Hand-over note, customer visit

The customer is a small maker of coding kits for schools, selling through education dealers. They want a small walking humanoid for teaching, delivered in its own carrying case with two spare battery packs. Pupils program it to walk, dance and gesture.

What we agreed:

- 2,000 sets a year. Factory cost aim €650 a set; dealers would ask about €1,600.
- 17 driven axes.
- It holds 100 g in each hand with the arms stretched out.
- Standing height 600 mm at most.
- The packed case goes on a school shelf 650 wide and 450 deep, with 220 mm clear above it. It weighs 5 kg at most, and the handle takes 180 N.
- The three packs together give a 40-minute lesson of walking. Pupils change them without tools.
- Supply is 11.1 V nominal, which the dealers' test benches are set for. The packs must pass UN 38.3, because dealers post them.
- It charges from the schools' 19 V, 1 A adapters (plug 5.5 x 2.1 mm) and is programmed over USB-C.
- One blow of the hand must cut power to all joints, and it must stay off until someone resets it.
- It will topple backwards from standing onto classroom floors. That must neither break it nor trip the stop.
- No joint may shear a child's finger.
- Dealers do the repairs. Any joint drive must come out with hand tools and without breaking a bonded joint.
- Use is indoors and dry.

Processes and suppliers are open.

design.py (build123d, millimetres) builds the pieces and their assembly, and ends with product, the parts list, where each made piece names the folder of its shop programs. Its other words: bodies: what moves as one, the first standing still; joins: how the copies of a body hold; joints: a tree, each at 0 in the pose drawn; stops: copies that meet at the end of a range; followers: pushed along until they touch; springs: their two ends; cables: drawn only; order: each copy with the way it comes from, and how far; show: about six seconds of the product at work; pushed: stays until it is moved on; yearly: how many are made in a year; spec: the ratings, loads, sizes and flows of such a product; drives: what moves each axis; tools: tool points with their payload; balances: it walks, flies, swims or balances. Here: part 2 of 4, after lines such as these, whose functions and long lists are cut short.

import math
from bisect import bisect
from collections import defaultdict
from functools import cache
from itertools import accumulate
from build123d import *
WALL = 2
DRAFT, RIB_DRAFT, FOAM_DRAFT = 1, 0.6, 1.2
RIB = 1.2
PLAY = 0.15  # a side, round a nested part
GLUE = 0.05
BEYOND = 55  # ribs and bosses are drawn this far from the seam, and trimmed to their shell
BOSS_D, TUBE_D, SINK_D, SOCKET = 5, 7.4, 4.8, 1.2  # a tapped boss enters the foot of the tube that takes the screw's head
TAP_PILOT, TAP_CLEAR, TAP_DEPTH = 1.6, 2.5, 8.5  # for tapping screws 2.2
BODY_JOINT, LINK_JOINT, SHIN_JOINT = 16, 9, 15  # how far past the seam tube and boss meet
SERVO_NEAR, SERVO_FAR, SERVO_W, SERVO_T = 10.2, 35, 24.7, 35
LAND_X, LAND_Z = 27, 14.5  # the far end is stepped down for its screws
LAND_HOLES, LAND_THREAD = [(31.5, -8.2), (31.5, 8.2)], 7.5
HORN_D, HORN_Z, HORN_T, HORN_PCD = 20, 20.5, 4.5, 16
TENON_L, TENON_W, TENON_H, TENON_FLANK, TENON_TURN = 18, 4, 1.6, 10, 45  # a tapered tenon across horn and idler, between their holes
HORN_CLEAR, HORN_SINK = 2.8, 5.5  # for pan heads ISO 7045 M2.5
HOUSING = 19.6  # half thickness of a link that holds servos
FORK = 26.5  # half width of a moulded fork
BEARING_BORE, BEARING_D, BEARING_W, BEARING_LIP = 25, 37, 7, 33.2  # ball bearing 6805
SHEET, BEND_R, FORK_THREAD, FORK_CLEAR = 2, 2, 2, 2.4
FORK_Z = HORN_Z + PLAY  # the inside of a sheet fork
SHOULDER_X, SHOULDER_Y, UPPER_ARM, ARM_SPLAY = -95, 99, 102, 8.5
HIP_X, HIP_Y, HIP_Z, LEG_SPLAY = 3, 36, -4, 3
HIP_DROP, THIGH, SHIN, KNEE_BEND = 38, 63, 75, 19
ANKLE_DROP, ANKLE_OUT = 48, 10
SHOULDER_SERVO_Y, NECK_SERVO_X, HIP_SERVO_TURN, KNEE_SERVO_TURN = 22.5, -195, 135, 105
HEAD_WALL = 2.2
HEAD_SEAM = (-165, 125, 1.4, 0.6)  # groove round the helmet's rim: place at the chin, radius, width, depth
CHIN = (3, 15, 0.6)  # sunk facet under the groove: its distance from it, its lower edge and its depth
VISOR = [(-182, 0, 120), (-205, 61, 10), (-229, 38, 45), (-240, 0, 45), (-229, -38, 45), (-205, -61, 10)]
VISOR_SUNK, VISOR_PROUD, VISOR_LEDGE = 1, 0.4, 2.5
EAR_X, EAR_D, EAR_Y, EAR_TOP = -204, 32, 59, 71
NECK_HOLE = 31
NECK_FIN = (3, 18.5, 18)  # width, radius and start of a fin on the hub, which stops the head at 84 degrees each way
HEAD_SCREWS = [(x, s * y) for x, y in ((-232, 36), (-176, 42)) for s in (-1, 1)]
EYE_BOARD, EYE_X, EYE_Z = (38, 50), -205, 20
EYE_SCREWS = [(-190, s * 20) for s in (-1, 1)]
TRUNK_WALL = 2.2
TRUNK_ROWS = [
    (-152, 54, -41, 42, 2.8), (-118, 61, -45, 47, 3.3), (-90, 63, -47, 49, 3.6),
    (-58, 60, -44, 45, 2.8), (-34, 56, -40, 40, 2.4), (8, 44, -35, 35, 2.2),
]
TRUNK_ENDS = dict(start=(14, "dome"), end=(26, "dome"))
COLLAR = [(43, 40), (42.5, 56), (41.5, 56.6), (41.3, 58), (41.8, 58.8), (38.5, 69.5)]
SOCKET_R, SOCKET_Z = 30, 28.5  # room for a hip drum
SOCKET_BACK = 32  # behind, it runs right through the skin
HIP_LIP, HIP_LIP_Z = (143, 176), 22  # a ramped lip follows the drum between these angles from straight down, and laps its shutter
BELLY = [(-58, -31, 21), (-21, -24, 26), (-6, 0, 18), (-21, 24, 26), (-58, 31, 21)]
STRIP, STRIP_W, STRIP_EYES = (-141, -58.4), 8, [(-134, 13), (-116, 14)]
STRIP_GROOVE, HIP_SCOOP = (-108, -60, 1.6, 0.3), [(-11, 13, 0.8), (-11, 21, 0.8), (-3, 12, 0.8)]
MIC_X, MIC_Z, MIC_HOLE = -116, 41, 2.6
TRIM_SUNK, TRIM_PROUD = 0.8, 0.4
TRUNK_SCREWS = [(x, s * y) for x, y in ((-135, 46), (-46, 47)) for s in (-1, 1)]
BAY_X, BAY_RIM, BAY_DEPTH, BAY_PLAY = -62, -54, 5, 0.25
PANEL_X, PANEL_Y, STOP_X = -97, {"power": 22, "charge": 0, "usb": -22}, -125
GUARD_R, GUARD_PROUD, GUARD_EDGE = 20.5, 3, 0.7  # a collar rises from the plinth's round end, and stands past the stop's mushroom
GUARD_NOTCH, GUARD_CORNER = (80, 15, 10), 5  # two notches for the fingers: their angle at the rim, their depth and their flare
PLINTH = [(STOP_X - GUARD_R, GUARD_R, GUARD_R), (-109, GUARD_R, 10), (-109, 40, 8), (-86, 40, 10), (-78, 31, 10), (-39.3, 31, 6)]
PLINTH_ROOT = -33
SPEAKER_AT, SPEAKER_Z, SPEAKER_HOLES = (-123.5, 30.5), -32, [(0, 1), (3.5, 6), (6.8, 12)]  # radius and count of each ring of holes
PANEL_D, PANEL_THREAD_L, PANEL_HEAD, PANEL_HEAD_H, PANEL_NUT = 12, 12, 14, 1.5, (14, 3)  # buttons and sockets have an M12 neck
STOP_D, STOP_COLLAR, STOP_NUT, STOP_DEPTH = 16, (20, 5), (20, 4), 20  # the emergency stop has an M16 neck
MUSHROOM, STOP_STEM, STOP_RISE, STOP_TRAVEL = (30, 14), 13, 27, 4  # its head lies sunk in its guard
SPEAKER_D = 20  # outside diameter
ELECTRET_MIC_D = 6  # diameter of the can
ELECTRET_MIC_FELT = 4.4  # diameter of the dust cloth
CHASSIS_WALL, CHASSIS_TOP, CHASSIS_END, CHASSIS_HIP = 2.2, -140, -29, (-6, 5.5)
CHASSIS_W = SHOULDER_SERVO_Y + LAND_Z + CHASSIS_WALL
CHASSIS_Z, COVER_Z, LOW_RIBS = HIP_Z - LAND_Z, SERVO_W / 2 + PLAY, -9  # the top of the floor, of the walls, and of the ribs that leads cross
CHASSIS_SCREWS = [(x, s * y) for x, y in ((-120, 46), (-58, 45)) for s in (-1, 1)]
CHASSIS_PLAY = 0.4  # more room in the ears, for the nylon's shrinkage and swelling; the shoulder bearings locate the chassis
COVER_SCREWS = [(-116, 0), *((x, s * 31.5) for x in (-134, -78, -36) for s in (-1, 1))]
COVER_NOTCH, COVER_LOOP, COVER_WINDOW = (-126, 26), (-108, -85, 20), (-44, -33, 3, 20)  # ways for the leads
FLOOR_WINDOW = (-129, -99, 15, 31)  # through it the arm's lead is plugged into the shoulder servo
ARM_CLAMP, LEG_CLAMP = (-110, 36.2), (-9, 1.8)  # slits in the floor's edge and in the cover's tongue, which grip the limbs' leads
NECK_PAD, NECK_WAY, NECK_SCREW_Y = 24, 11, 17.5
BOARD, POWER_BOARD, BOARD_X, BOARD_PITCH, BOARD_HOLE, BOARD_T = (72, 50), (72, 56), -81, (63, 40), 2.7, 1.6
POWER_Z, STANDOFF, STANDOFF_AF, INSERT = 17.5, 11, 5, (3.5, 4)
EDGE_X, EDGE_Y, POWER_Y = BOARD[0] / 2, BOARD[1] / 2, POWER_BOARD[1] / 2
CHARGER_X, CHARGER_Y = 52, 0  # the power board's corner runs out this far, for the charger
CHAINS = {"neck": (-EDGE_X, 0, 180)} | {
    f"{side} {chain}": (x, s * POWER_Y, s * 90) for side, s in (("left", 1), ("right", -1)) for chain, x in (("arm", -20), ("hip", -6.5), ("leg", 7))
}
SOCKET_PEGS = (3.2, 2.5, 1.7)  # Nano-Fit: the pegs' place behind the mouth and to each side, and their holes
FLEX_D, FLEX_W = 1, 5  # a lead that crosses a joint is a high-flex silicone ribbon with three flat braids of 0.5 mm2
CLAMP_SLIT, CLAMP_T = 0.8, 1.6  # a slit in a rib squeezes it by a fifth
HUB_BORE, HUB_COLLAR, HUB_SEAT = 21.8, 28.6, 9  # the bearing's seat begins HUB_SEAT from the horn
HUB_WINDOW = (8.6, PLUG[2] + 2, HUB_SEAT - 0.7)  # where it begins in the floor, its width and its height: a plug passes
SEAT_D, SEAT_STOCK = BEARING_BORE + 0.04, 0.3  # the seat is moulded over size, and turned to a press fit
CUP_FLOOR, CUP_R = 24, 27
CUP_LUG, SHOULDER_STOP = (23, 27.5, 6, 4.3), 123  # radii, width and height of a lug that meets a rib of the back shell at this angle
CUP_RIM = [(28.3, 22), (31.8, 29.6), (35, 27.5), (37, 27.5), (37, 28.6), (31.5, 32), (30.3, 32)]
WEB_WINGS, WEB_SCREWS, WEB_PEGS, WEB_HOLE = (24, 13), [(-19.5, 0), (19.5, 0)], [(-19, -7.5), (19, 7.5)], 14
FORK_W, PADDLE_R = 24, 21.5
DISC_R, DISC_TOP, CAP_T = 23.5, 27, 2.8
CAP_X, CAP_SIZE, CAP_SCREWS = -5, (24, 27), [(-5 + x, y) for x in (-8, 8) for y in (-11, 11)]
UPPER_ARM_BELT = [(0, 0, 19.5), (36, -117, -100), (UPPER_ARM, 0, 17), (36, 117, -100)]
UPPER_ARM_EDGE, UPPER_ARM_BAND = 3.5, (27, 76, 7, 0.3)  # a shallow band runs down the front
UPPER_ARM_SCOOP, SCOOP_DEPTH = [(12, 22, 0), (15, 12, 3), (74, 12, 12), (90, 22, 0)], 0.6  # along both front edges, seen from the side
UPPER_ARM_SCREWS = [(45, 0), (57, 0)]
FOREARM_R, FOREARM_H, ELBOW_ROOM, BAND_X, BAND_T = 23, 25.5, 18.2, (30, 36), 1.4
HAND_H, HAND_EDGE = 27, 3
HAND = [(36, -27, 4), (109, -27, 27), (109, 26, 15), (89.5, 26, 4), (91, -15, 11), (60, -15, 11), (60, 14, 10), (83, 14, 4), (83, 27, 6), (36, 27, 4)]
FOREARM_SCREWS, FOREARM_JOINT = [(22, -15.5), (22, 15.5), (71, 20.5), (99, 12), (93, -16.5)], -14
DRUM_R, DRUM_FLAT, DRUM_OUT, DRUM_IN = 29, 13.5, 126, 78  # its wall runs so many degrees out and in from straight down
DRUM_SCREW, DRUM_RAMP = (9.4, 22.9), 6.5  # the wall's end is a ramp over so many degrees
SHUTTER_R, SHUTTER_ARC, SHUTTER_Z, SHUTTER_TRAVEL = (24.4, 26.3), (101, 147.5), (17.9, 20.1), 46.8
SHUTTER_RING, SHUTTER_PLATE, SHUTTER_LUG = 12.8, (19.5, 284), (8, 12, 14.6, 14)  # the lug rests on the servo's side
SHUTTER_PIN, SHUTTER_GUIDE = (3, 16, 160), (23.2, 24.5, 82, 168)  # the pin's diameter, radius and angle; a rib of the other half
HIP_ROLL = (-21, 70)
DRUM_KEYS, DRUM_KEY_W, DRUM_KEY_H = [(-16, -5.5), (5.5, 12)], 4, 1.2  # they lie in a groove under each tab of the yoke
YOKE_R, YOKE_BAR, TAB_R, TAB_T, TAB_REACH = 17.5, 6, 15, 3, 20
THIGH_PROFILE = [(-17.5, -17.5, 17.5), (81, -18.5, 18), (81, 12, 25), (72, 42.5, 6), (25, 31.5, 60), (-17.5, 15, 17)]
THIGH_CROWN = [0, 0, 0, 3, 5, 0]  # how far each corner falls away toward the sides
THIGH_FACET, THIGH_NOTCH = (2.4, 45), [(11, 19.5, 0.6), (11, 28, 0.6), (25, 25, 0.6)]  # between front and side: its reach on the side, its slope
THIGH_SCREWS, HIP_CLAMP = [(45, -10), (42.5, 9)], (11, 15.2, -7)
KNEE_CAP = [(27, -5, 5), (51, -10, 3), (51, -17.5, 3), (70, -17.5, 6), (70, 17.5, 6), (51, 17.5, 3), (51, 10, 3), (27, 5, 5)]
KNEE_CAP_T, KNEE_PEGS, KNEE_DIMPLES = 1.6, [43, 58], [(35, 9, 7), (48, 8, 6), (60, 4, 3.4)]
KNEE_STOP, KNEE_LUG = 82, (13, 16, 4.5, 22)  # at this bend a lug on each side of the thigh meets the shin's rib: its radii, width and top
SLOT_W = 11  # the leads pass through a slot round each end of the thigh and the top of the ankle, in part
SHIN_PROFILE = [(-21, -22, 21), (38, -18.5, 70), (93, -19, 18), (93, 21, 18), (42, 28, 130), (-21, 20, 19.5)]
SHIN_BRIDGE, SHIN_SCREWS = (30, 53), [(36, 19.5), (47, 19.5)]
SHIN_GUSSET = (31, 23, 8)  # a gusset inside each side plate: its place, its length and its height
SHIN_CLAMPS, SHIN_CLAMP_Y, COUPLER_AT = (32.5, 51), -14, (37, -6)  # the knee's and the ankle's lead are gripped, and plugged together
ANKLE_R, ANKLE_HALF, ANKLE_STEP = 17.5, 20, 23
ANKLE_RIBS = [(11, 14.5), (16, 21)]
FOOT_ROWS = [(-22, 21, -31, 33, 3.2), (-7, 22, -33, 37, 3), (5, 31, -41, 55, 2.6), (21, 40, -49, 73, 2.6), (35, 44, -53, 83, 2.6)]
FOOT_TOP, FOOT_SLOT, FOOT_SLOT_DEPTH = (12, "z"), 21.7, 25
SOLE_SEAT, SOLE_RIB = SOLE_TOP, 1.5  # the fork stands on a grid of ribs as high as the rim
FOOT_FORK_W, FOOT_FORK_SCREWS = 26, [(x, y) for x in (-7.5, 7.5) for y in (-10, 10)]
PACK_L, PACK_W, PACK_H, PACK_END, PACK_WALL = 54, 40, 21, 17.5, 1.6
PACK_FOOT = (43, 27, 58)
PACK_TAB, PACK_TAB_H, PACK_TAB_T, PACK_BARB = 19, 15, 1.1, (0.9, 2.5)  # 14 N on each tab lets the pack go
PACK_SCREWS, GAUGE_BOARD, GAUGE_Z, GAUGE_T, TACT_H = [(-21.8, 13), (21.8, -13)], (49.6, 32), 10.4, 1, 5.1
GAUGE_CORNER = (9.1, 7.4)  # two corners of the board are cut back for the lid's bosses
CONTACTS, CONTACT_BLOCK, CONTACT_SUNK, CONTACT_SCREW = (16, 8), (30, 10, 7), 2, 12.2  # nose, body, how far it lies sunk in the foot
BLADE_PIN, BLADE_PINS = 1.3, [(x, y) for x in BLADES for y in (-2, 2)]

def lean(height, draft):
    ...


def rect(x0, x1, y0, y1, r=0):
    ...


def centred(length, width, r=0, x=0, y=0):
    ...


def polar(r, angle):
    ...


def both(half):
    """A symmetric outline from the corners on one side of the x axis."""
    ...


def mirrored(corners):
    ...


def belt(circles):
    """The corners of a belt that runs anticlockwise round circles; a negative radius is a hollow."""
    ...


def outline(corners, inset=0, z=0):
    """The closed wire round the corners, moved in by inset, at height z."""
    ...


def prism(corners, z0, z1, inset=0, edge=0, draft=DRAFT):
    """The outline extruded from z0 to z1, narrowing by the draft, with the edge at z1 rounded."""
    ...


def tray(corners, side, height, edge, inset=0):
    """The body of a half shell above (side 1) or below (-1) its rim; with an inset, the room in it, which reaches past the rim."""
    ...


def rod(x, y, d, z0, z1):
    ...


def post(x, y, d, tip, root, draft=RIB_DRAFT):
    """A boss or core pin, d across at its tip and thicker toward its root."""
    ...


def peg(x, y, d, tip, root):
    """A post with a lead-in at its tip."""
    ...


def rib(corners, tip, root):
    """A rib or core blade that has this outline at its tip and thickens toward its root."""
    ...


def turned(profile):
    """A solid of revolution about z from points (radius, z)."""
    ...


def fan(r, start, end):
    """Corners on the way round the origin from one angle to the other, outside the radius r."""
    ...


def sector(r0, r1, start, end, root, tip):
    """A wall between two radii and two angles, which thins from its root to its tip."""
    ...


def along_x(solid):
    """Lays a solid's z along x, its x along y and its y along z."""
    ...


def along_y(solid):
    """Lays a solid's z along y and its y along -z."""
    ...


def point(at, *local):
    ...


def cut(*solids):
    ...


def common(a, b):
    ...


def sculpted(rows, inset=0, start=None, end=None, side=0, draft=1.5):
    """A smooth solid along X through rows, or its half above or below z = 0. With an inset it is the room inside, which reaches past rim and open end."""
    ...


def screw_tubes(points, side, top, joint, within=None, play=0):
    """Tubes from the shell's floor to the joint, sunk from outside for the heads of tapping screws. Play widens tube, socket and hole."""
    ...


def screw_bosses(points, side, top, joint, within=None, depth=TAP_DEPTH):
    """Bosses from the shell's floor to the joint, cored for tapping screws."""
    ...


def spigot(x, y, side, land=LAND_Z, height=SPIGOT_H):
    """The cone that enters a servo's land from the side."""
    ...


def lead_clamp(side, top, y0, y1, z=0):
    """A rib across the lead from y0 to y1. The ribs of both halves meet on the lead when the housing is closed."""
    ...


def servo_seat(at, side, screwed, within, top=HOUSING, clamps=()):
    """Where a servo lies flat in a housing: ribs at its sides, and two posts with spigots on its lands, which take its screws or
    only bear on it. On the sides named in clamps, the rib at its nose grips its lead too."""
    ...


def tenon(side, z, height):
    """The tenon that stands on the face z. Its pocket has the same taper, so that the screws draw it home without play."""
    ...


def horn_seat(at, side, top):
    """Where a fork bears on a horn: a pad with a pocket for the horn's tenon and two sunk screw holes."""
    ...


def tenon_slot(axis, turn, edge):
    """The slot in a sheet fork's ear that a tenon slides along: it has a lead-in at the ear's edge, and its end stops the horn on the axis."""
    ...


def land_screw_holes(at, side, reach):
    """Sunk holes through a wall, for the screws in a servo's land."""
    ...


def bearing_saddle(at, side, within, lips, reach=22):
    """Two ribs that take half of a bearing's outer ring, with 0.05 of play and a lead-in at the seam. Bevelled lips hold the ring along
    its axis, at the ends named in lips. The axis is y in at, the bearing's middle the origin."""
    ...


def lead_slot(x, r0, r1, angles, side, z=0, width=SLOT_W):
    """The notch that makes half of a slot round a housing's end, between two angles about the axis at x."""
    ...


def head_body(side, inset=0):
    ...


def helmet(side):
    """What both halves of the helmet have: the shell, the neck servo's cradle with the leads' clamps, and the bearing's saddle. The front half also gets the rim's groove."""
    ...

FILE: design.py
def make_helmet_front():
    middle, (x, r, _, _), (step, low, depth) = head_body(1, HEAD_WALL / 2 + 0.4), HEAD_SEAM, CHIN
    with BuildPart() as shell:
        add(helmet(1))
        cut(prism(centred(40, 140, x=x), low, 60, draft=0) - rod(x - r, 0, 2 * (r + step), 0, 65) - head_body(1, depth))
        cut(prism(VISOR, 12, 60, VISOR_LEDGE, draft=0))
        screw_bosses(HEAD_SCREWS, 1, BEYOND, BODY_JOINT, middle)
        screw_bosses(EYE_SCREWS, 1, BEYOND, EYE_Z + BOARD_T, middle)
        cut(prism(VISOR, 5, 60, -PLAY, draft=0) - head_body(1, VISOR_SUNK))
    return shell.part


def make_helmet_back():
    with BuildPart() as shell:
        add(helmet(-1))
        screw_tubes(HEAD_SCREWS, -1, BEYOND, BODY_JOINT, head_body(-1, HEAD_WALL / 2))
    return shell.part


def make_visor():
    with BuildPart() as visor:
        add(common(prism(VISOR, 5, 60, draft=0), head_body(1, -VISOR_PROUD)))
        cut(head_body(1, VISOR_SUNK - GLUE))
    return visor.part


def make_ear_cap():
    height, r = EAR_TOP - EAR_Y, EAR_D / 2
    with BuildPart() as cap:
        add(post(0, 0, EAR_D - 0.3, height, 0, DRAFT))
        fillet(cap.edges().group_by(Axis.Z)[-1], 4)
        add(post(0, 0, EAR_D + 2.4, 1.2, 0))  # the flange that the helmet's halves trap
        room = post(0, 0, 2 * (r - WALL), height - WALL, -1, DRAFT)
        cut(room.fillet(2, room.edges().group_by(Axis.Z)[-1]))
    return cap.part


def hub_profile(length, stock):
    """The hollow stem on a horn, from the top of its bore to the end of its collar; the bearing is pushed up to the collar."""
    bore, stem, end = HUB_BORE / 2, BEARING_BORE / 2 - 0.2, HUB_SEAT + BEARING_W
    seat = [(SEAT_D / 2 + stock, HUB_SEAT), (SEAT_D / 2 + stock + lean(BEARING_W, RIB_DRAFT) * bool(stock), end)]
    return [
        (bore + lean(length, RIB_DRAFT), length), (bore, WALL), (0, WALL), (0, 0), (stem - 0.1, 0), (stem, HUB_SEAT - 0.5), *seat, (HUB_COLLAR / 2, end)
    ]


def hub_openings(turn):
    """The window that the leads are threaded through with their plugs on, at this angle, and the slot for the horn's tenon."""
    start, width, height = HUB_WINDOW
    return [Rot(0, 0, turn) * rib(rect(start, 14, -width / 2, width / 2, 0.6), height, -2), tenon(1, 0, WALL)]


def hub_holes(turn, screws):
    cut(*hub_openings(turn), *(rod(x, y, HORN_CLEAR, -1, WALL + 1) for x, y in screws))


HORN_PAIR = [(0, -HORN_PCD / 2), (0, HORN_PCD / 2)]
HORN_ALL = [polar(HORN_PCD / 2, 90 * k) for k in range(4)]
CUP_WINDOW, CUP_SCREWS = -90, HORN_ALL[:3]  # the cup's window faces the back, opposite its lug, in the place of a fourth screw
NECK_HUB = CHASSIS_TOP - NECK_SERVO_X - HORN_Z


def neck_hub(stock):
    width, r, start = NECK_FIN
    with BuildPart() as hub:
        add(turned([*hub_profile(NECK_HUB, stock), (HUB_COLLAR / 2 + 0.3, NECK_HUB)]))
        add(
            prism(
                belt([(0, -NECK_SCREW_Y, 4.5), (0.1, 0, 16), (0, NECK_SCREW_Y, 4.5), (-0.1, 0, 16)]), NECK_HUB, NECK_HUB - WALL
            ) - rod(0, 0, HUB_BORE + 2, 0, 40)
        )
        add([post(0, s * NECK_SCREW_Y, BOSS_D + 1, NECK_HUB - 7, NECK_HUB - 1) for s in (-1, 1)])
        add(rib(rect(HUB_COLLAR / 2 - 1, r, -width / 2, width / 2), start, NECK_HUB))
        cut(*(post(0, s * NECK_SCREW_Y, TAP_PILOT, NECK_HUB - 5.5, NECK_HUB + 1) for s in (-1, 1)))
        hub_holes(TENON_TURN, HORN_ALL)
    return hub.part


def make_neck_hub():
    return neck_hub(0)


# ======== Trunk


def collars(side, inset=0):
    """Half of the ring round each shoulder."""
    (r0, y0), (r1, y1), _, (r2, y2), _, (r3, y3) = COLLAR
    line = [(r0 - inset, y0 - inset), (r2 - inset + 0.5, y1), (r3 - inset - 0.8, y3 + 3)] if inset else COLLAR
    cone = turned([(0, line[0][1]), *line, (0, line[-1][1])])
    keep = prism(centred(200, 200 if inset else 2 * y3 - 0.1, x=SHOULDER_X), -side * bool(inset), side * 60, draft=RIB_DRAFT)
    return [common(Pos(SHOULDER_X, 0, 0) * Rot(s * 90, 0, 0) * Rot(0, 0, s * side * -90) * cone, keep) for s in (-1, 1)]


@cache
def trunk_loft(side, inset=0):
    return sculpted(TRUNK_ROWS, inset, side=side, **TRUNK_ENDS)


@cache
def trunk_body(side, inset=0):
    return trunk_loft(side, inset).fuse(*collars(side, inset))


def trunk_openings(side):
    neck, (width, r, _) = TRUNK_ROWS[0][0], NECK_FIN
    sockets = [post(HIP_X, s * HIP_Y, 2 * SOCKET_R, HIP_Z + (SOCKET_Z if side > 0 else -SOCKET_BACK), -side * 2) for s in (-1, 1)]
    fin = [rib(rect(neck - 2, neck + 6, -width / 2 - 0.4, width / 2 + 0.4), -r - 0.6, 0)] if side < 0 else []
    return [along_x(rod(0, 0, NECK_HOLE, neck - 2, neck + 6)), *sockets, *fin]


def hip_lips(side):
    (start, end), outside, top = HIP_LIP, SOCKET_R + TRUNK_WALL + 0.4, HIP_Z + side * HIP_LIP_Z
    corners = [(0, 0, 0), (*polar(SOCKET_R + 1.2, start), 0), (*polar(outside + 1, start + 7), 0), *fan(outside + 1, start + 14, end)]
    return [
        Pos(HIP_X, s * HIP_Y) * common(post(0, 0, 2 * outside, top, 0), prism(shape, 0, top, draft=RIB_DRAFT))
        for s, shape in ((1, corners), (-1, mirrored(corners)))
    ]


def trunk_shell(side):
    with BuildPart() as shell:
        add([trunk_body(side), *hip_lips(side)])
        cut(trunk_body(side, TRUNK_WALL), *trunk_openings(side))
        for s in (-1, 1):  # each shoulder's bearing lies between a lip inboard and the cup's collar outboard
            at = Pos(SHOULDER_X, s * (SHOULDER_SERVO_Y + HORN_Z + HUB_SEAT + BEARING_W / 2), 0)
            bearing_saddle(at, side, trunk_body(side, TRUNK_WALL / 2), (-s,))
    return shell.part


def shoulder_stops():
    """Four ribs, whose sloping tops the cups' lugs come down on. A web between each pair takes the thrust, and clears the cup's bosses."""
    r0, r1, width, height = CUP_LUG
    y = SHOULDER_SERVO_Y + HORN_Z + CUP_FLOOR - WALL - height / 2
    near, far = (point(Rot(0, SHOULDER_STOP, 0), width / 2, 0, r) for r in (r0, r1))
    ribs = [
        rib(rect(way * near[0], way * (far[0] + 1.5), -RIB, RIB), near[2] + 1, -BEYOND)
        - Rot(0, way * SHOULDER_STOP, 0) * prism(rect(way * width / 2, -way * width, -5, 5), r0 - 5, r1 + 5, draft=0)
        for way in (-1, 1)
    ]
    web = rib(centred(2 * near[0] + 0.2, RIB), near[2], -BEYOND) - along_y(rod(0, 0, 2 * r0 + 1, -RIB, RIB))
    return [Pos(SHOULDER_X, s * y) * solid for s in (-1, 1) for solid in (*ribs, web)]


def strip_outline(inset=0):
    (x0, x1), solids = STRIP, [rod(x, 0, d - 2 * inset, 15, 60) for x, d in STRIP_EYES]
    return prism(rect(x0 + 6, x1 - inset, -STRIP_W / 2 + inset, STRIP_W / 2 - inset), 15, 60, draft=0).fuse(*solids).clean()


def make_chest_shell():
    middle = trunk_loft(1, TRUNK_WALL / 2 + 0.3)
    with BuildPart() as shell:
        add(trunk_shell(1))
        screw_bosses(TRUNK_SCREWS, 1, BEYOND, BODY_JOINT, middle)
        add(common(post(MIC_X, 0, 8.6, MIC_Z - 3, BEYOND), middle))
        cut(post(MIC_X, 0, ELECTRET_MIC_D + 2 * GLUE, MIC_Z, MIC_Z - 4), post(MIC_X, 0, ELECTRET_MIC_FELT + 0.1, BEYOND, MIC_Z - 1))
        cut(strip_outline(-0.3).fuse(prism(BELLY, 15, 60, -0.3, draft=0)).clean() - trunk_loft(1, TRIM_SUNK))
        cut(*(prism(scoop, 15, 60, draft=0) - trunk_loft(1, TRIM_SUNK) for scoop in (HIP_SCOOP, mirrored(HIP_SCOOP))))
    return shell.part


def trim(outline_solid):
    with BuildPart() as panel:
        add(common(outline_solid, trunk_loft(1, -TRIM_PROUD)))
        cut(trunk_loft(1, TRIM_SUNK - GLUE))
    return panel.part


def make_belly_panel():
    return trim(prism(BELLY, 15, 60, draft=0))


def make_chest_strip():
    x0, x1, width, depth = STRIP_GROOVE
    with BuildPart() as strip:
        add(trim(strip_outline()))
        cut(rod(MIC_X, 0, MIC_HOLE, 15, 60))
        cut(prism(rect(x0, x1, -width / 2, width / 2, width / 2), 15, 60, draft=0) - trunk_loft(1, depth - TRIM_PROUD))
    return strip.part


BAY_SEAT = BAY_RIM + BAY_DEPTH
BAY_FLOOR = BAY_SEAT + PACK_FOOT[2] + BAY_PLAY
GUARD_TOP = BAY_RIM - STOP_RISE - GUARD_PROUD


def plinth(inset=0):
    return prism(both(PLINTH), PLINTH_ROOT + bool(inset), BAY_RIM + inset, inset, edge=inset / 2)


def stop_guard():
    """The collar that takes a fall on the back. Thumb and finger reach the mushroom through its notches, to twist it free."""
    (spread, depth, flare), rim = GUARD_NOTCH, 2 * (GUARD_R - lean(GUARD_TOP - PLINTH_ROOT, DRAFT))
    notch = prism([(0, 0, 0), *fan(rim, -spread / 2, spread / 2)], GUARD_TOP, GUARD_TOP + depth, draft=flare)
    bore = post(0, 0, rim - 2 * WALL, GUARD_TOP, BAY_RIM, -RIB_DRAFT)
    with BuildPart() as guard:
        add(post(0, 0, rim, GUARD_TOP, BAY_RIM, DRAFT))
        cut(bore.fillet(GUARD_EDGE, bore.edges().group_by(Axis.Z)[-1]), notch, Rot(0, 0, 180) * notch)
        fillet(guard.edges().filter_by(GeomType.LINE).filter_by(Plane.XY), GUARD_CORNER)
        fillet(guard.edges().filter_by_position(Axis.Z, GUARD_TOP, GUARD_TOP + depth).filter_by(GeomType.CIRCLE), GUARD_EDGE)
    return guard.part


def bay(inset=0):
    """The hollow for the pack's lid and the well for its foot; a negative inset gives the wall round them."""
    gap, mouth = BAY_PLAY - inset, min(-inset, 1.5) - 1
    hollow = rib(centred(PACK_W + 2 * gap, PACK_L + 2 * gap, 3.5 - inset, x=BAY_X), BAY_SEAT - inset, BAY_RIM + mouth)
    return hollow.fuse(prism(centred(PACK_FOOT[1], PACK_FOOT[0], 3, x=BAY_X), BAY_SEAT - 1, BAY_FLOOR - inset, -gap))


def bay_catches():
    """Windows under the two ledges that the pack's barbs hook behind."""
    return [
        rib(
            rect(BAY_X - PACK_TAB / 2, BAY_X + PACK_TAB / 2, s * (PACK_L / 2 - 1.5), s * (PACK_L / 2 + 1.3)),
            BAY_SEAT - PACK_BARB[1] - PLAY,
            BAY_SEAT + 4,
        )
        for s in (-1, 1)
    ]


def blade_way(gap):
    """The outline of an opening that the bay connector passes."""
    return centred(CONTACTS[1] + 2 * gap, CONTACTS[0] + 2 * gap, 1, x=BAY_X)


def make_back_shell():
    middle = trunk_loft(-1, TRUNK_WALL / 2)
    with BuildPart() as shell:
        add(trunk_shell(-1))
        add(plinth() - middle)
        cut(plinth(WALL))
        add([bay(-WALL), Pos(STOP_X, 0) * stop_guard()])
        cut(bay(), *bay_catches(), prism(blade_way(0.5), BAY_FLOOR - 1, BAY_FLOOR + 3, draft=0))
        cut(*(rod(PANEL_X, y, PANEL_D + 0.2, BAY_RIM - 1, BAY_RIM + 3) for y in PANEL_Y.values()))
        cut(rod(STOP_X, 0, STOP_D + 0.2, BAY_RIM - 1, BAY_RIM + 3))
        screw_tubes(TRUNK_SCREWS, -1, BEYOND, BODY_JOINT, middle)
        screw_bosses(CHASSIS_SCREWS, -1, BEYOND, CHASSIS_Z - WALL, middle)
        add([common(stop, trunk_body(-1, TRUNK_WALL / 2)) for stop in shoulder_stops()])
        add(common(post(*SPEAKER_AT, SPEAKER_D + 2.8, SPEAKER_Z + 2, -BEYOND), middle))  # the loudspeaker's ring
        cut(
            post(*SPEAKER_AT, SPEAKER_D + 0.2, SPEAKER_Z, SPEAKER_Z + 3),
            common(post(*SPEAKER_AT, SPEAKER_D - 2.4, -BEYOND, SPEAKER_Z + 1), trunk_loft(-1, TRUNK_WALL - 0.2)),
        )
        cut(*(Pos(SPEAKER_AT) * rod(*polar(r, 360 * k / n), 2, -BEYOND, SPEAKER_Z) for r, n in SPEAKER_HOLES for k in range(n)))
    return shell.part


# ======== Chassis: a tub and its cover, which hold the shoulder and hip servos by both faces

FLIP = Rot(180, 0, 0)
SIDES = {"left": 1, "right": -1}
HIP_SERVOS = {s: Pos(HIP_X, s * HIP_Y, HIP_Z) * Rot(0, 0, -s * HIP_SERVO_TURN) * (FLIP if s < 0 else Location()) for s in (1, -1)}
SHOULDER_SERVOS = {s: Plane((SHOULDER_X, s * SHOULDER_SERVO_Y, 0), x_dir=(-1, 0, 0), z_dir=(0, s, 0)).location for s in (1, -1)}
HIP_SERVO_HOLES = [point(at, x, y)[:2] for at in HIP_SERVOS.values() for x, y in LAND_HOLES]
BOARD_HOLES = [(x * BOARD_PITCH[0] / 2, y * BOARD_PITCH[1] / 2) for x in (-1, 1) for y in (-1, 1)]
NEST_STEP, NEST_NEAR = SHOULDER_X - LAND_X - PLAY, SHOULDER_X + SERVO_NEAR + PLAY


def chassis_outline():
    """Half of the floor's and the cover's outline, which ends in a tongue on the hip servos' lands."""
    x, y = CHASSIS_HIP
    return [(CHASSIS_TOP, CHASSIS_W, 4), (CHASSIS_END, CHASSIS_W, 4), (CHASSIS_END, y + x - CHASSIS_END, 2), (x, y, 2)]


def neck_slide():
    """What makes the neck hub's seat flat: it leaves a spigot for the hub's bore, and cores the holes for its leads and screws."""
    spigot = along_x(peg(0, 0, HUB_BORE + 2 * lean(NECK_HUB - 2, RIB_DRAFT) - 0.2, CHASSIS_TOP - 1.5, CHASSIS_TOP + 0.5))
    face = prism(rect(CHASSIS_TOP - 20, CHASSIS_TOP, -NECK_PAD, NECK_PAD), CHASSIS_Z - WALL, COVER_Z, draft=0) - spigot
    holes = [(0, NECK_WAY), (-NECK_SCREW_Y, TAP_CLEAR), (NECK_SCREW_Y, TAP_CLEAR)]
    return face.fuse(*(along_x(rod(y, 0, d, CHASSIS_TOP - 5, CHASSIS_TOP + 3)) for y, d in holes))


def make_chassis():
    tub, floor, inner, rest = rect(CHASSIS_TOP, CHASSIS_END, -CHASSIS_W, CHASSIS_W, 4), CHASSIS_Z - WALL, CHASSIS_W - 1, -SERVO_W / 2
    land, top = SHOULDER_SERVO_Y - LAND_Z - 0.3, COVER_Z - SOCKET - 0.3
    standing = lambda corners, tip=COVER_Z: rib(corners, tip, CHASSIS_Z - 1)
    with BuildPart() as chassis:
        add(rib(tub, COVER_Z, floor))
        cut(prism(tub, COVER_Z + 1, CHASSIS_Z, CHASSIS_WALL - lean(COVER_Z + 1 - CHASSIS_Z, RIB_DRAFT), draft=RIB_DRAFT))
        add(prism(both(chassis_outline()), CHASSIS_Z, floor, 0.1, draft=-DRAFT))
        # The walls are open round the shoulders' hubs, and low between the hip servos.
        cut(rib(rect(NEST_STEP, NEST_NEAR, -60, 60), CHASSIS_Z, COVER_Z + 1), rib(centred(8, 42, x=CHASSIS_END), LOW_RIBS, COVER_Z + 1))
        add([standing(rect(NEST_STEP - 2.1, NEST_STEP - 0.3, -land, land)), standing(rect(NEST_STEP - 1, COVER_SCREWS[0][0], -RIB / 2, RIB / 2), top)])
        add([standing(rect(NEST_NEAR + 0.3, NEST_NEAR + 2.1, -inner, inner)), standing(centred(RIB, 2 * inner, x=SHOULDER_X - 23), rest)])
        for s in (-1, 1):  # each shoulder servo lies on two ribs, with its lands between two walls
            add(standing(rect(CHASSIS_TOP + 1, NEST_STEP - 0.3, s * (land - 1.6), s * land)))
            add(standing(rect(CHASSIS_TOP + 1, NEST_NEAR + 1, s * 12, s * (12 + RIB)), rest))
            add(standing([(*point(HIP_SERVOS[s], x, y)[:2], 0) for x, y, _ in rect(SERVO_FAR + 0.3, SERVO_FAR + 2, -14, 15)], LOW_RIBS))
            cut(rib(centred(6, 14, x=NEST_NEAR + 1, y=s * NECK_SCREW_Y), -6, COVER_Z + 1))  # the driver's way to the neck's screws
            cut(rib([(*point(HIP_SERVOS[s], x, y)[:2], 0) for x, y, _ in rect(0, SERVO_FAR + PLAY, -COVER_Z, COVER_Z)], CHASSIS_Z, COVER_Z + 1))
        add([peg(x, y, BOSS_D, COVER_Z, CHASSIS_Z - 1) for x, y in COVER_SCREWS])
        add([standing(rect(x - RIB / 2, x + RIB / 2, y, math.copysign(inner, y)), top) for x, y in COVER_SCREWS if y])
        cut(*(post(x, y, TAP_PILOT, COVER_Z - TAP_DEPTH, COVER_Z + 1) for x, y in COVER_SCREWS))
        for x, y in CHASSIS_SCREWS:  # ears, whose sockets find the back shell's bosses
            add(rib(rect(x - 4.5, x + 4.5, math.copysign(inner - 5, y), y + math.copysign(4.5, y), 4.5), CHASSIS_Z, floor))
        screw_tubes(CHASSIS_SCREWS, 1, CHASSIS_Z, floor, play=CHASSIS_PLAY)
        cut(prism(centred(PACK_FOOT[1] + 6, PACK_FOOT[0] + 6, 5, x=BAY_X), CHASSIS_Z + 1, floor - 1))  # the bay's well passes through
        add([spigot(x, y, -1, CHASSIS_Z) for x, y in HIP_SERVO_HOLES])
        cut(*(rod(x, y, 2.3, floor - 1, CHASSIS_Z + 2) for x, y in HIP_SERVO_HOLES))
        x, y = ARM_CLAMP
        for s, window in ((1, rect(*FLOOR_WINDOW, 3)), (-1, mirrored(rect(*FLOOR_WINDOW, 3)))):
            cut(rib(window, floor - 1, rest + 1), rib(rect(x - CLAMP_SLIT / 2, x + CLAMP_SLIT / 2, s * (y - FLEX_W / 2), s * 42), floor - 1, CHASSIS_Z + 1))
        add(along_x(rod(0, 0, HUB_BORE + 2, CHASSIS_TOP - 1.5, CHASSIS_TOP + 0.5)))
        cut(neck_slide(), *(hole for at in SHOULDER_SERVOS.values() for hole in land_screw_holes(at, 1, 20)))
    return chassis.part


def make_chassis_cover():
    (notch, half), (x0, x1, y), top, land = COVER_NOTCH, COVER_LOOP, COVER_Z + WALL, HIP_Z + LAND_Z
    corner, *rest = chassis_outline()
    front = [(notch, half, 2), (CHASSIS_TOP, half, 2), corner, (x0, CHASSIS_W, 2), (x0, y, 3), (x1, y, 3), (x1, CHASSIS_W, 2)]
    with BuildPart() as cover:
        add(prism(both(front + rest), COVER_Z, top))
        add([solid for u, v in HIP_SERVO_HOLES for solid in (post(u, v, 7, land, top - 1), spigot(u, v, 1, land))])
        add([post(BOARD_X + u, v, 2 * INSERT[0], POWER_Z, top - 1) for u, v in BOARD_HOLES])
        screw_tubes(COVER_SCREWS, 1, top, COVER_Z)
        for u, v in HIP_SERVO_HOLES:
            cut(rod(u, v, 2.3, land - 2, top), post(u, v, 4.5, land + WALL, top + 1))
        cut(*(rod(BOARD_X + u, v, INSERT[0] - 0.1, COVER_Z - 1, POWER_Z + 1) for u, v in BOARD_HOLES))
        for window in (blade_way(1.5), rect(*COVER_WINDOW, 3), mirrored(rect(*COVER_WINDOW, 3))):
            cut(prism(window, top + 1, COVER_Z - 1))
        u, v = LEG_CLAMP
        cut(*(rib(rect(u - FLEX_W / 2, 0, s * v - CLAMP_SLIT / 2, s * v + CLAMP_SLIT / 2), COVER_Z - 1, top + 1) for s in (-1, 1)))
    return cover.part

# ======== Sheet aluminium


def plate(corners, holes=(), windows=()):
    """A flat face with round holes (x, y, d) and windows."""
    with BuildSketch() as face:
        add(Face(outline(corners)))
        for x, y, d in holes:
            with Locations((x, y)):
                Circle(d / 2, mode=Mode.SUBTRACT)
        for window in windows:
            add(Face(outline(window)), mode=Mode.SUBTRACT)
    return face.sketch.face()


def bent(base, flanges):
    """A sheet that lies under z = 0, with flanges bent up. Each is (place, width, face): the place has its origin where
    the bend begins, x along it and y outward; the face has y upward from the end of the bend."""
    with BuildPart() as sheet:
        extrude(base, amount=SHEET, dir=(0, 0, -1))
        for at, width, face in flanges:
            add(at * Solid.revolve(Face(outline(centred(width, SHEET, y=SHEET / 2))).moved(Rot(-90, 0, 0)), 90, Axis((0, 0, BEND_R), (1, 0, 0))))
            add(at * Pos(0, BEND_R + SHEET, BEND_R) * Rot(90, 0, 0) * Solid.extrude(face, (0, 0, SHEET)))
    return sheet.part


# ======== Circuit boards


def bare_board(corners, holes, thickness=BOARD_T):
    with BuildPart() as board:
        extrude(plate(corners, holes), amount=thickness, dir=(0, 0, 1))
    return board.part


def power_outline():
    corners = [(-EDGE_X, -POWER_Y), (CHARGER_X, -POWER_Y), (CHARGER_X, CHARGER_Y), (EDGE_X, CHARGER_Y), (EDGE_X, POWER_Y), (-EDGE_X, POWER_Y)]
    return [(x, y, 2) for x, y in corners]


def gauge_outline():
    x, y = (size / 2 for size in GAUGE_BOARD)
    half = [(x, -y), (x, y - GAUGE_CORNER[1]), (x - GAUGE_CORNER[0], y)]
    return [(s * u, s * v, 2) for s in (1, -1) for u, v in half]


BAY_PINS = [(BAY_X - BOARD_X + y, x) for x, y in BLADE_PINS]  # on the power board


def make_power_board():
    behind, aside, d = SOCKET_PEGS
    pegs = [(*point(Pos(x, y) * Rot(0, 0, turn), -behind, s * aside)[:2], d) for x, y, turn in CHAINS.values() for s in (-1, 1)]
    return bare_board(power_outline(), [(x, y, BOARD_HOLE) for x, y in BOARD_HOLES] + [(x, y, BLADE_PIN) for x, y in BAY_PINS] + pegs)


def make_main_board():
    return bare_board(centred(*BOARD, 2), [(x, y, BOARD_HOLE) for x, y in BOARD_HOLES])


def make_eye_board():
    return bare_board(centred(*EYE_BOARD, 2), [(x - EYE_X, y, TAP_CLEAR) for x, y in EYE_SCREWS])


def make_gauge_board():
    return bare_board(gauge_outline(), [(x, y, TAP_CLEAR) for x, y in PACK_SCREWS], GAUGE_T)


# ======== Shoulder and arm


def shoulder_cup(stock):
    r0, r1, width, height = CUP_LUG
    with BuildPart() as cup:
        add(turned([*hub_profile(CUP_FLOOR, stock), (HUB_COLLAR / 2 + 0.1, CUP_FLOOR - WALL), *CUP_RIM, (CUP_R, CUP_FLOOR)]))
        add([post(x, y, BOSS_D, CUP_FLOOR - 6, CUP_FLOOR - 1) for x, y in WEB_SCREWS])
        add([peg(x, y, 3, CUP_FLOOR + SHEET - 0.2, CUP_FLOOR - 1) for x, y in WEB_PEGS])
        add(rib(rect(-width / 2, width / 2, r0, r1), CUP_FLOOR - WALL - height, CUP_FLOOR - 1))
        cut(*(post(x, y, TAP_PILOT, CUP_FLOOR - 5.1, CUP_FLOOR + 1) for x, y in WEB_SCREWS))
        hub_holes(CUP_WINDOW, CUP_SCREWS)
    return cup.part


def make_shoulder_cup():
    return shoulder_cup(0)


WEB_Y = SHOULDER_SERVO_Y + HORN_Z + CUP_FLOOR + SHEET
FORK_AXIS = SHOULDER_Y - WEB_Y - BEND_R


def shoulder_fork_sheet():
    (wing, half), neck, bend = WEB_WINGS, FORK_W / 2, FORK_Z - BEND_R
    quarter = [(wing, half, 6), (neck, half, 2), (neck, bend, 0)]
    upper = quarter + [(-x, y, r) for x, y, r in reversed(quarter)]
    web = plate(both(upper), [(0, 0, WEB_HOLE), *((x, y, HORN_CLEAR) for x, y in WEB_SCREWS), *((x, y, 3.2) for x, y in WEB_PEGS)])
    paddle = belt([(-neck, 0, 0), (neck, 0, 0), (neck + 4, 4, -4), (0, FORK_AXIS, PADDLE_R), (-neck - 4, 4, -4)])
    holes = [(s * HORN_PCD / 2, FORK_AXIS, HORN_CLEAR) for s in (-1, 1)]
    ear = lambda s: plate(
        paddle, holes + [(s * x, FORK_AXIS + y, FORK_THREAD) for x, y in CAP_SCREWS], [tenon_slot(FORK_AXIS, 90 - s * TENON_TURN, PADDLE_R)]
    )
    return web, [(Pos(0, s * bend) * Rot(0, 0, 90 - 90 * s), FORK_W, ear(s)) for s in (1, -1)]


def make_shoulder_fork():
    return bent(*shoulder_fork_sheet())


DISC_SEAT = FORK_Z + SHEET


def disc_body(inset=0):
    solid = post(0, 0, 2 * (DISC_R - inset), DISC_TOP - inset, DISC_SEAT - bool(inset), DRAFT)
    return solid.fillet(3.2 - inset, solid.edges().group_by(Axis.Z)[-1])


def make_shoulder_disc():
    with BuildPart() as disc:
        add(disc_body())
        cut(disc_body(WALL))
        add([common(post(x, y, 8, DISC_SEAT, DISC_TOP - 1), disc_body(0.5)) for x, y in CAP_SCREWS])
        for x, y in CAP_SCREWS:
            cut(rod(x, y, FORK_CLEAR, DISC_SEAT - 1, DISC_TOP), post(x, y, HORN_SINK, DISC_SEAT + WALL, DISC_TOP + 1))
        cut(*(rod(CAP_X, s * 6, 3.1, DISC_SEAT, DISC_TOP + 1) for s in (-1, 1)))
    return disc.part


def make_shoulder_cap():
    with BuildPart() as cap:
        add(prism(centred(*CAP_SIZE, 10, x=CAP_X), DISC_TOP + GLUE, DISC_TOP + CAP_T, edge=1.8))
        cut(*(post(x, y, HORN_SINK + 0.3, DISC_TOP - 1, DISC_TOP + CAP_T + 1) for x, y in CAP_SCREWS))
        add([peg(CAP_X, s * 6, 2.9, DISC_TOP - 1.8, DISC_TOP + 1) for s in (-1, 1)])
    return cap.part


ARM_SERVOS = [Location(), Pos(UPPER_ARM, 0) * Rot(0, 0, 180)]


def upper_arm_body(side, inset=0):
    return tray(belt(UPPER_ARM_BELT), side, HOUSING, UPPER_ARM_EDGE, inset)


def upper_arm_notches(side):
    """Half of the slit that grips the shoulder's lead; it flares outward."""
    wall, half = -UPPER_ARM_BELT[0][2], CLAMP_SLIT / 2
    return [prism(both([(wall + 3, half, 0), (wall + 0.9, half, 1), (wall - 1, half + 1.4, 0)]), -side, side * (FLEX_W / 2 + 0.2), -0.04)]


def upper_arm_half(side):
    middle = upper_arm_body(side, WALL / 2)
    with BuildPart() as half:
        add(upper_arm_body(side))
        cut(upper_arm_body(side, WALL), *upper_arm_notches(side))
        for at in ARM_SERVOS:
            servo_seat(at, side, side < 0, middle)
        (screw_tubes if side < 0 else screw_bosses)(UPPER_ARM_SCREWS, side, HOUSING, LINK_JOINT)
    return half.part


def make_upper_arm_front():
    x0, x1, width, depth = UPPER_ARM_BAND
    scoops = [along_y(prism(mirrored(UPPER_ARM_SCOOP), s * 12, s * 30, draft=0)) for s in (-1, 1)]
    with BuildPart() as front:
        add(upper_arm_half(1))
        cut(*(scoop - upper_arm_body(1, SCOOP_DEPTH) for scoop in scoops))
        cut(prism(rect(x0, x1, -width / 2, width / 2, width / 2), HOUSING + 1, HOUSING - depth, -1, draft=45))
    return front.part


def make_upper_arm_back():
    return upper_arm_half(-1)


def wrist(side, inset, x0=BAND_X[0] - 8, x1=BAND_X[1] + 8):
    """The neck between forearm and hand, which the band covers."""
    return prism(rect(x0, x1, -FOREARM_R, FOREARM_R), -side * (inset > BAND_T), side * (FOREARM_H - inset), inset)


def rounded_wrist(side, inset):
    solid = wrist(side, inset)
    return solid.fillet(max(2.5 - inset, 0.5), solid.edges().filter_by(Axis.X).group_by(Axis.Z)[-1 if side > 0 else 0])


def forearm_body(side, inset=0):
    forearm = tray(
        [(-FOREARM_R, -FOREARM_R, FOREARM_R), (BAND_X[0], -FOREARM_R, 3.2), (BAND_X[0], FOREARM_R, 3.2), (-FOREARM_R, FOREARM_R, FOREARM_R)],
        side,
        FOREARM_H,
        2.5,
        inset,
    )
    return forearm.fuse(rounded_wrist(side, BAND_T + inset), tray(HAND, side, HAND_H, HAND_EDGE, inset))


def fork_notch(x, way, side, radius, top=HORN_Z + 0.6):
    """What is taken from a fork's half beyond x, so that only its ear stays."""
    corners = [
        (x - way * lean(2, DRAFT), side * 2, 0),
        (x + way * 90, side * 2, 0),
        (x + way * 90, -side * top, 0),
        (x + way * lean(top, DRAFT), -side * top, radius),
    ]
    return along_y(prism(corners, -50, 50, draft=0))


def forearm_notches(side):
    return [fork_notch(ELBOW_ROOM, -1, side, 7)]


def forearm_half(side):
    with BuildPart() as half:
        add(forearm_body(side))
        cut(forearm_body(side, WALL), *forearm_notches(side))
        horn_seat(Location(), side, FOREARM_H)
        if side > 0:  # the tube in the thumb is tied to both its walls
            add(common(rib(centred(5.6, 12, 0, *FOREARM_SCREWS[2]), 0, HAND_H - 1), forearm_body(side, WALL / 2)))
        for points, top in ((FOREARM_SCREWS[:2], FOREARM_H), (FOREARM_SCREWS[2:], HAND_H)):
            (screw_tubes if side > 0 else screw_bosses)(points, side, top, FOREARM_JOINT)
    return half.part


def make_forearm_cover():
    return forearm_half(1)


def make_forearm_shell():
    return forearm_half(-1)


def make_wrist_band():
    with BuildPart() as band:
        add(common(rounded_wrist(1, -0.1), prism(rect(BAND_X[0] + 0.1, BAND_X[1] - 0.1, -40, 40), 0, 30, draft=RIB_DRAFT)))
        cut(rounded_wrist(1, BAND_T - GLUE))
    return band.part


# ======== Hip


def drum_body(side, inset=0):
    x = DRUM_FLAT - 3
    y = math.sqrt((DRUM_R - 2.95) ** 2 - x * x)
    return tray(belt([(x, -y, 3), (x, y, 3), (0, 0, DRUM_R)]), side, HORN_Z + WALL, 1.5, inset)


def drum_notches(side):
    ramp = [(*polar(20, DRUM_OUT), 0), (*polar(DRUM_R - 1.4, DRUM_OUT), 0), (*polar(DRUM_R + 0.6, DRUM_OUT - DRUM_RAMP), 0)]
    gaps = [ramp + fan(38, DRUM_OUT - DRUM_RAMP, 360 - DRUM_IN) + [(*polar(20, -DRUM_IN), 0)], rect(8, 20, -16, 16)]
    return [*(prism(gap, -side, side * HORN_Z) for gap in gaps), tenon(side, side * HORN_Z, WALL)]


def drum_half(side):
    (x, y), top, within = DRUM_SCREW, HORN_Z + WALL, drum_body(side, 0.4)
    with BuildPart() as half:
        add(drum_body(side))
        cut(drum_body(side, WALL), *drum_notches(side))
        # the corners behind the screws
        add([common(prism(rect(x, DRUM_FLAT, s * y, s * DRUM_R), 0, side * (top - 1), draft=0), within) for s in (-1, 1)])
        screw_tubes([(x, -side * y)], side, top, side * SOCKET, within)
        screw_bosses([(x, side * y)], side, top, -side * SOCKET)
        add([rib(rect(*key, -DRUM_KEY_W / 2, DRUM_KEY_W / 2, DRUM_KEY_W / 2), side * (top + DRUM_KEY_H), side * (top - 1)) for key in DRUM_KEYS])
        cut(*(rod(0, s * HORN_PCD / 2, HORN_CLEAR, 0, side * (top + 1)) for s in (-1, 1)))
        d, r, angle = SHUTTER_PIN
        add(peg(*polar(r, angle), d, SHUTTER_Z[0], top - 1) if side > 0 else sector(*SHUTTER_GUIDE, 1 - top, -SHUTTER_Z[0]))
    return half.part


def make_hip_drum_a():
    return drum_half(1)


def make_hip_drum_b():
    return drum_half(-1)


def make_hip_shutter():
    (r0, r1), (start, end), (low, top), (reach, tail) = SHUTTER_R, SHUTTER_ARC, SHUTTER_Z, SHUTTER_PLATE
    (d, r, angle), (x0, x1, y, tip) = SHUTTER_PIN, SHUTTER_LUG
    first, last = angle + HIP_ROLL[0] - 0.5, angle + HIP_ROLL[1] - SHUTTER_TRAVEL - 0.4
    servo = Rot(0, 0, -HIP_SERVO_TURN)
    with BuildPart() as shutter:
        add([rod(0, 0, 2 * SHUTTER_RING, low, top), sector(HORN_D / 2, reach, start, tail, low, top)])
        add([sector(HORN_D / 2, r1, start, end, low, top), sector(r0, r1, start, end, low, -top)])
        with BuildSketch(Plane.XY.offset(low)):
            Circle(HORN_D / 2 + PLAY)
            SlotArc(CenterArc((0, 0), r, first, last - first), d + 0.3)
        extrude(amount=top - low, mode=Mode.SUBTRACT)
        add(servo * prism(rect(x0, x1, SERVO_W / 2, y), low, tip, draft=RIB_DRAFT))
    return shutter.part


YOKE_TOP, TAB_Y = DRUM_FLAT + 0.2 - HIP_DROP, HORN_Z + WALL
PITCH_HORN = Rot(0, 0, 45)


def yoke_body(inset=0):
    return tray(belt([(YOKE_TOP + 3.3, -23, 3.3), (0, 0, YOKE_R), (YOKE_TOP + 3.3, 23, 3.3)]), 1, FORK, 2.5, inset)


TAB_TIP = -HIP_DROP - TAB_REACH


def yoke_notches():
    """The room for the thigh, the way for the lead, and half of the groove in each tab that slides onto the drum's keys."""
    grooves = [rib(rect(TAB_TIP - 2, YOKE_TOP - 0.5, s * (TAB_Y - 1), s * (TAB_Y + DRUM_KEY_H + PLAY)), DRUM_KEY_W / 2 + 0.05, -1) for s in (-1, 1)]
    return [fork_notch(YOKE_TOP + YOKE_BAR, 1, 1, 3.5), prism(rect(YOKE_TOP - 2, YOKE_TOP + 4, -12, 12), -1, 9), *grooves]


def make_hip_yoke():
    tip, root, inside, outside = TAB_TIP, YOKE_TOP + 3, TAB_Y + 0.2, TAB_Y + TAB_T
    round_end = along_y(prism([(tip, 0, 0), (root + 1, 0, 0), (root + 1, -TAB_R, 0), (tip + 0.3, -TAB_R, TAB_R - 1)], -40, 40, draft=0))
    tab = [(tip - 1, inside + 1, 0), (tip + 4, inside, 0), (root, inside, 0), (root, outside, 0), (tip - 1, outside, 0)]  # with a lead-in
    with BuildPart() as half:
        add(yoke_body())
        add([common(rib(corners, TAB_R + 0.5, 0), round_end) for corners in (tab, mirrored(tab))])
        cut(yoke_body(WALL), *yoke_notches())
        horn_seat(PITCH_HORN, 1, FORK)
        cut(along_y(rod(-HIP_DROP, -HORN_PCD / 2, HORN_CLEAR, -40, 40)))
    return half.part


# ======== Thigh, shin and ankle

THIGH_SERVOS = [Location(), Pos(THIGH, 0) * Rot(0, 0, KNEE_SERVO_TURN)]


@cache
def thigh_body(side, inset=0):
    low, high = -bool(inset > 0), HOUSING - inset
    wires = [
        outline(
            [(x, y - fall * (z / HOUSING) ** 2, r) for (x, y, r), fall in zip(THIGH_PROFILE, THIGH_CROWN)], inset + lean(z - low, DRAFT), side * z
        )
        for z in (low, (low + high) / 2, high)
    ]
    solid = Solid.make_loft(wires)
    solid = solid.fillet(2 - inset, solid.faces().sort_by(Axis.Z)[-1 if side > 0 else 0].edges()) if inset < WALL else solid
    reach, slope = THIGH_FACET
    a, b = (Vector(x, y - fall - reach, side * HOUSING) for (x, y, _), fall in zip(THIGH_PROFILE[3:5], THIGH_CROWN[3:5]))
    across, up = polar(1, slope)
    outward = (b - a).normalized().cross(Vector(0, 0, across)) + Vector(0, 0, side * up)
    return solid.split(Plane(a - outward * inset, z_dir=-outward))


def thigh_notches(side):
    return [lead_slot(0, 13, 30, (105, 235), side), lead_slot(THIGH, 13, 30, (-100, 35), side), *(along_y(rod(x, 0, 3.1, 32, 48)) for x in KNEE_PEGS)]


def thigh_half(side):
    middle = thigh_body(side, WALL / 2)
    with BuildPart() as half:
        add(thigh_body(side))
        cut(prism(THIGH_NOTCH, side * 13, side * 25, draft=0) - thigh_body(side, SCOOP_DEPTH))
        cut(thigh_body(side, WALL), *thigh_notches(side))
        for at, clamps in zip(THIGH_SERVOS, ((), (-1,))):
            servo_seat(at, side, side < 0, middle, clamps=clamps)
        x, y, z = HIP_CLAMP
        add(Pos(x, y) * lead_clamp(side, HOUSING, SERVO_W / 2 + 0.4 - y, 2.2, z))
        (screw_tubes if side < 0 else screw_bosses)(THIGH_SCREWS, side, HOUSING, LINK_JOINT)
        r0, r1, width, top = KNEE_LUG  # drawn as the shin lies when it is stopped
        lug = rib(rect(r0, r1, -RIB / 2 - width, -RIB / 2), side * top, side * (HOUSING - 1))
        add(Pos(THIGH, 0) * Rot(0, 0, -KNEE_STOP) * lug)
    return half.part


def make_thigh_shell():
    return thigh_half(1)


def make_thigh_cover():
    return thigh_half(-1)


def thigh_front(x):
    """How far forward the thigh's front lies at x, on its seam."""
    (x1, y1, _), (x0, y0, _) = THIGH_PROFILE[3:5]
    return y0 + (y1 - y0) * (x - x0) / (x1 - x0)


def thigh_skin(inset):
    return thigh_body(1, inset).fuse(thigh_body(-1, inset))


def knee_cap(side):
    """The part of the cap that is bonded to one half of the thigh, with its half of the pegs."""
    with BuildPart() as cap:
        add(common(along_y(prism(KNEE_CAP, 22, 50, draft=0)), thigh_skin(-KNEE_CAP_T)))
        cut(thigh_skin(-GLUE))
        add([along_y(peg(x, 0, 2.9, thigh_front(x) - 1.5, thigh_front(x) + 0.8)) for x in KNEE_PEGS])
        slope = math.degrees(math.atan2(thigh_front(1) - thigh_front(0), 1))
        for x, length, width in KNEE_DIMPLES:
            cut(
                Pos(x, thigh_front(x) + KNEE_CAP_T - 0.5) * Rot(0, 0, slope) * along_y(prism(
                    centred(length + 2, width + 2, width / 2 + 1), 1, 0, draft=45
                ))
            )
        cut(prism(rect(0, 90, 0, 60), side * PLAY, -side * 30, draft=0))
    return cap.part


def make_knee_cap_a():
    return knee_cap(1)


def make_knee_cap_b():
    return knee_cap(-1)


def shin_body(side, inset=0):
    return tray(SHIN_PROFILE, side, FORK, 2.5, inset)


def shin_notches(side):
    x0, x1 = SHIN_BRIDGE
    return [fork_notch(x0, -1, side, 6), fork_notch(x1, 1, side, 6)]


def shin_half(side):
    with BuildPart() as half:
        add(shin_body(side))
        cut(shin_body(side, WALL), *shin_notches(side))
        add(rib(rect(3, SHIN - 3, -RIB / 2, RIB / 2), side * (HORN_Z + 0.8), side * (FORK - 1)))
        r0, r1, *_ = KNEE_LUG  # where the thigh's lug meets the rib, it is deeper and has a brace behind it
        meeting = [rect(r0 - 0.5, r1 + 0.5, -RIB / 2, RIB / 2), rect(r0 + 1, r0 + 1 + RIB, 0, 8)]
        add([rib(corners, side * (HORN_Z - 0.4), side * (FORK - 1)) for corners in meeting])
        ties = [rib(centred(RIB, 5, x=x, y=y + 4), -1.5 if side < 0 else SHIN_JOINT + 1.5, side * (FORK - 1)) for x, y in SHIN_SCREWS]
        add([common(tie, shin_body(side, WALL / 2)) for tie in ties])
        (x, length, height), plate_z = SHIN_GUSSET, side * (FORK - WALL)
        slope = [(-1, plate_z + side, 0), (length, plate_z + side, 0), (length, plate_z, 0), (-1, plate_z - side * height, 0)]
        add(common(rib(rect(x - RIB / 2, x + RIB / 2, -RIB / 2, length), plate_z - side * height, plate_z + side), along_x(prism(slope, 0, SHIN, draft=0))))
        add([Pos(x, SHIN_CLAMP_Y) * lead_clamp(side, FORK, -3.2, 2.2) for x in SHIN_CLAMPS])
        for x in (0, SHIN):
            horn_seat(Pos(x, 0), side, FORK)
        (screw_tubes if side < 0 else screw_bosses)(SHIN_SCREWS, side, FORK, SHIN_JOINT)
    return half.part


def make_shin_shell():
    return shin_half(1)


def make_shin_cover():
    return shin_half(-1)


def ankle_floor(side):
    """The outer face of the ankle's lower part, which holds the roll servo."""
    return ANKLE_OUT + side * ((SERVO_NEAR if side > 0 else SERVO_FAR) + PLAY + WALL)


def ankle_body(side, inset=0):
    upper = [
        (-ANKLE_R, -ANKLE_HALF, ANKLE_HALF - 1), (ANKLE_DROP, -ANKLE_HALF, 4), (ANKLE_DROP, ANKLE_HALF, 4), (-ANKLE_R, ANKLE_HALF, ANKLE_HALF - 1)
    ]
    lower = rect(ANKLE_STEP, ANKLE_DROP + SERVO_W / 2 + 0.7 + WALL, -ANKLE_HALF, ANKLE_HALF, 3)
    rim = ANKLE_OUT - side * bool(inset)
    pitch_box = prism(upper, rim, side * (HOUSING - inset), inset, max(2.5 - inset, 0.5), RIB_DRAFT)
    return pitch_box.fuse(prism(lower, rim, ankle_floor(side) - side * inset, inset, max(2.2 - inset, 0.2), RIB_DRAFT))


def ankle_notches(side):
    horns = [along_y(rod(ANKLE_DROP, -ANKLE_OUT, HORN_D + 1.4, s * (SERVO_T / 2 - 0.5), s * 25)) for s in (-1, 1)]
    return horns + [lead_slot(0, 14, 30, angles, side, ANKLE_OUT, 2.4 * SLOT_W) for angles in ((68, 112), (248, 292)) if side < 0]


ROLL_SERVO = Plane((ANKLE_DROP, 0, ANKLE_OUT), x_dir=(0, 0, -1), z_dir=(0, -1, 0)).location  # in the ankle


def roll_screw_holes(reach=ANKLE_HALF + 1):
    """Sunk holes through the ankle's front and back, for the screws in the roll servo's lands."""
    return [hole for s in (-1, 1) for hole in land_screw_holes(ROLL_SERVO, s, reach)]


def roll_seat(side):
    """What holds the roll servo: pads on its lands in the shell, and ribs above and below its axis in the cover."""
    floor, near = ankle_floor(side) - side * WALL / 2, SERVO_W / 2 + 0.12
    if side < 0:
        return [
            rib(rect(ANKLE_DROP + x0, ANKLE_DROP + x1, s * (LAND_Z + 0.1), s * (ANKLE_HALF - 1.4)), ANKLE_OUT - LAND_X - 0.4, floor)
            for x0, x1 in ((-11.7, -4.7), (4.7, 13.4)) for s in (-1, 1)
        ]
    ribs = [(near, near + 1.2, 9, 9 + RIB), (-near - RIB, -near, near + 1, ANKLE_HALF - 1.2)]
    return [rib(rect(ANKLE_DROP + x0, ANKLE_DROP + x1, s * y0, s * y1), ANKLE_OUT, floor) for x0, x1, y0, y1 in ribs for s in (-1, 1)]


def ankle_half(side):
    middle, floor = ankle_body(side, WALL / 2), ankle_floor(side)
    with BuildPart() as half:
        add(ankle_body(side))
        add([
            prism(rect(x0, x1, s * (ANKLE_HALF - 1.8), s * (ANKLE_HALF + 1.2), 1), ANKLE_OUT, side * (HOUSING - 2.5), draft=RIB_DRAFT)
            for x0, x1 in ANKLE_RIBS for s in (-1, 1)
        ])
        cut(ankle_body(side, WALL), *ankle_notches(side))
        servo_seat(Location(), side, True, middle, abs(floor), (-1, 1))
        add(roll_seat(side))
        if side < 0:
            cut(*roll_screw_holes())
    return half.part


def make_ankle_cover():
    return ankle_half(1)


def make_ankle_shell():
    return ankle_half(-1)


# ======== Foot: the origin lies on the roll axis, z is up and y toward the toe

UPRIGHT = Plane((0, 0, 0), x_dir=(0, 0, -1), z_dir=(0, 1, 0)).location
FOOT_AXIS = -SOLE_SEAT - SHEET - BEND_R


def foot_fork_sheet():
    half, bend = FOOT_FORK_W / 2, FORK_Z - BEND_R
    ear = plate(
        [(-half, 0, 0), (half, 0, 0), (half, FOOT_AXIS + half, half), (-half, FOOT_AXIS + half, half)],
        [(x, FOOT_AXIS + y, HORN_CLEAR) for x, y in (polar(s * HORN_PCD / 2, 90 + TENON_TURN) for s in (-1, 1))],
        [tenon_slot(FOOT_AXIS, 90, half)],
    )
    base = plate(centred(FOOT_FORK_W, 2 * bend), [(x, y, FORK_THREAD) for x, y in FOOT_FORK_SCREWS])
    return base, [(Pos(0, s * bend) * Rot(0, 0, 90 - 90 * s), FOOT_FORK_W, ear) for s in (1, -1)]


def make_foot_fork():
    return bent(*foot_fork_sheet())


@cache
def foot_body(inset=0):
    return UPRIGHT * sculpted(FOOT_ROWS, inset, start=FOOT_TOP, draft=0)
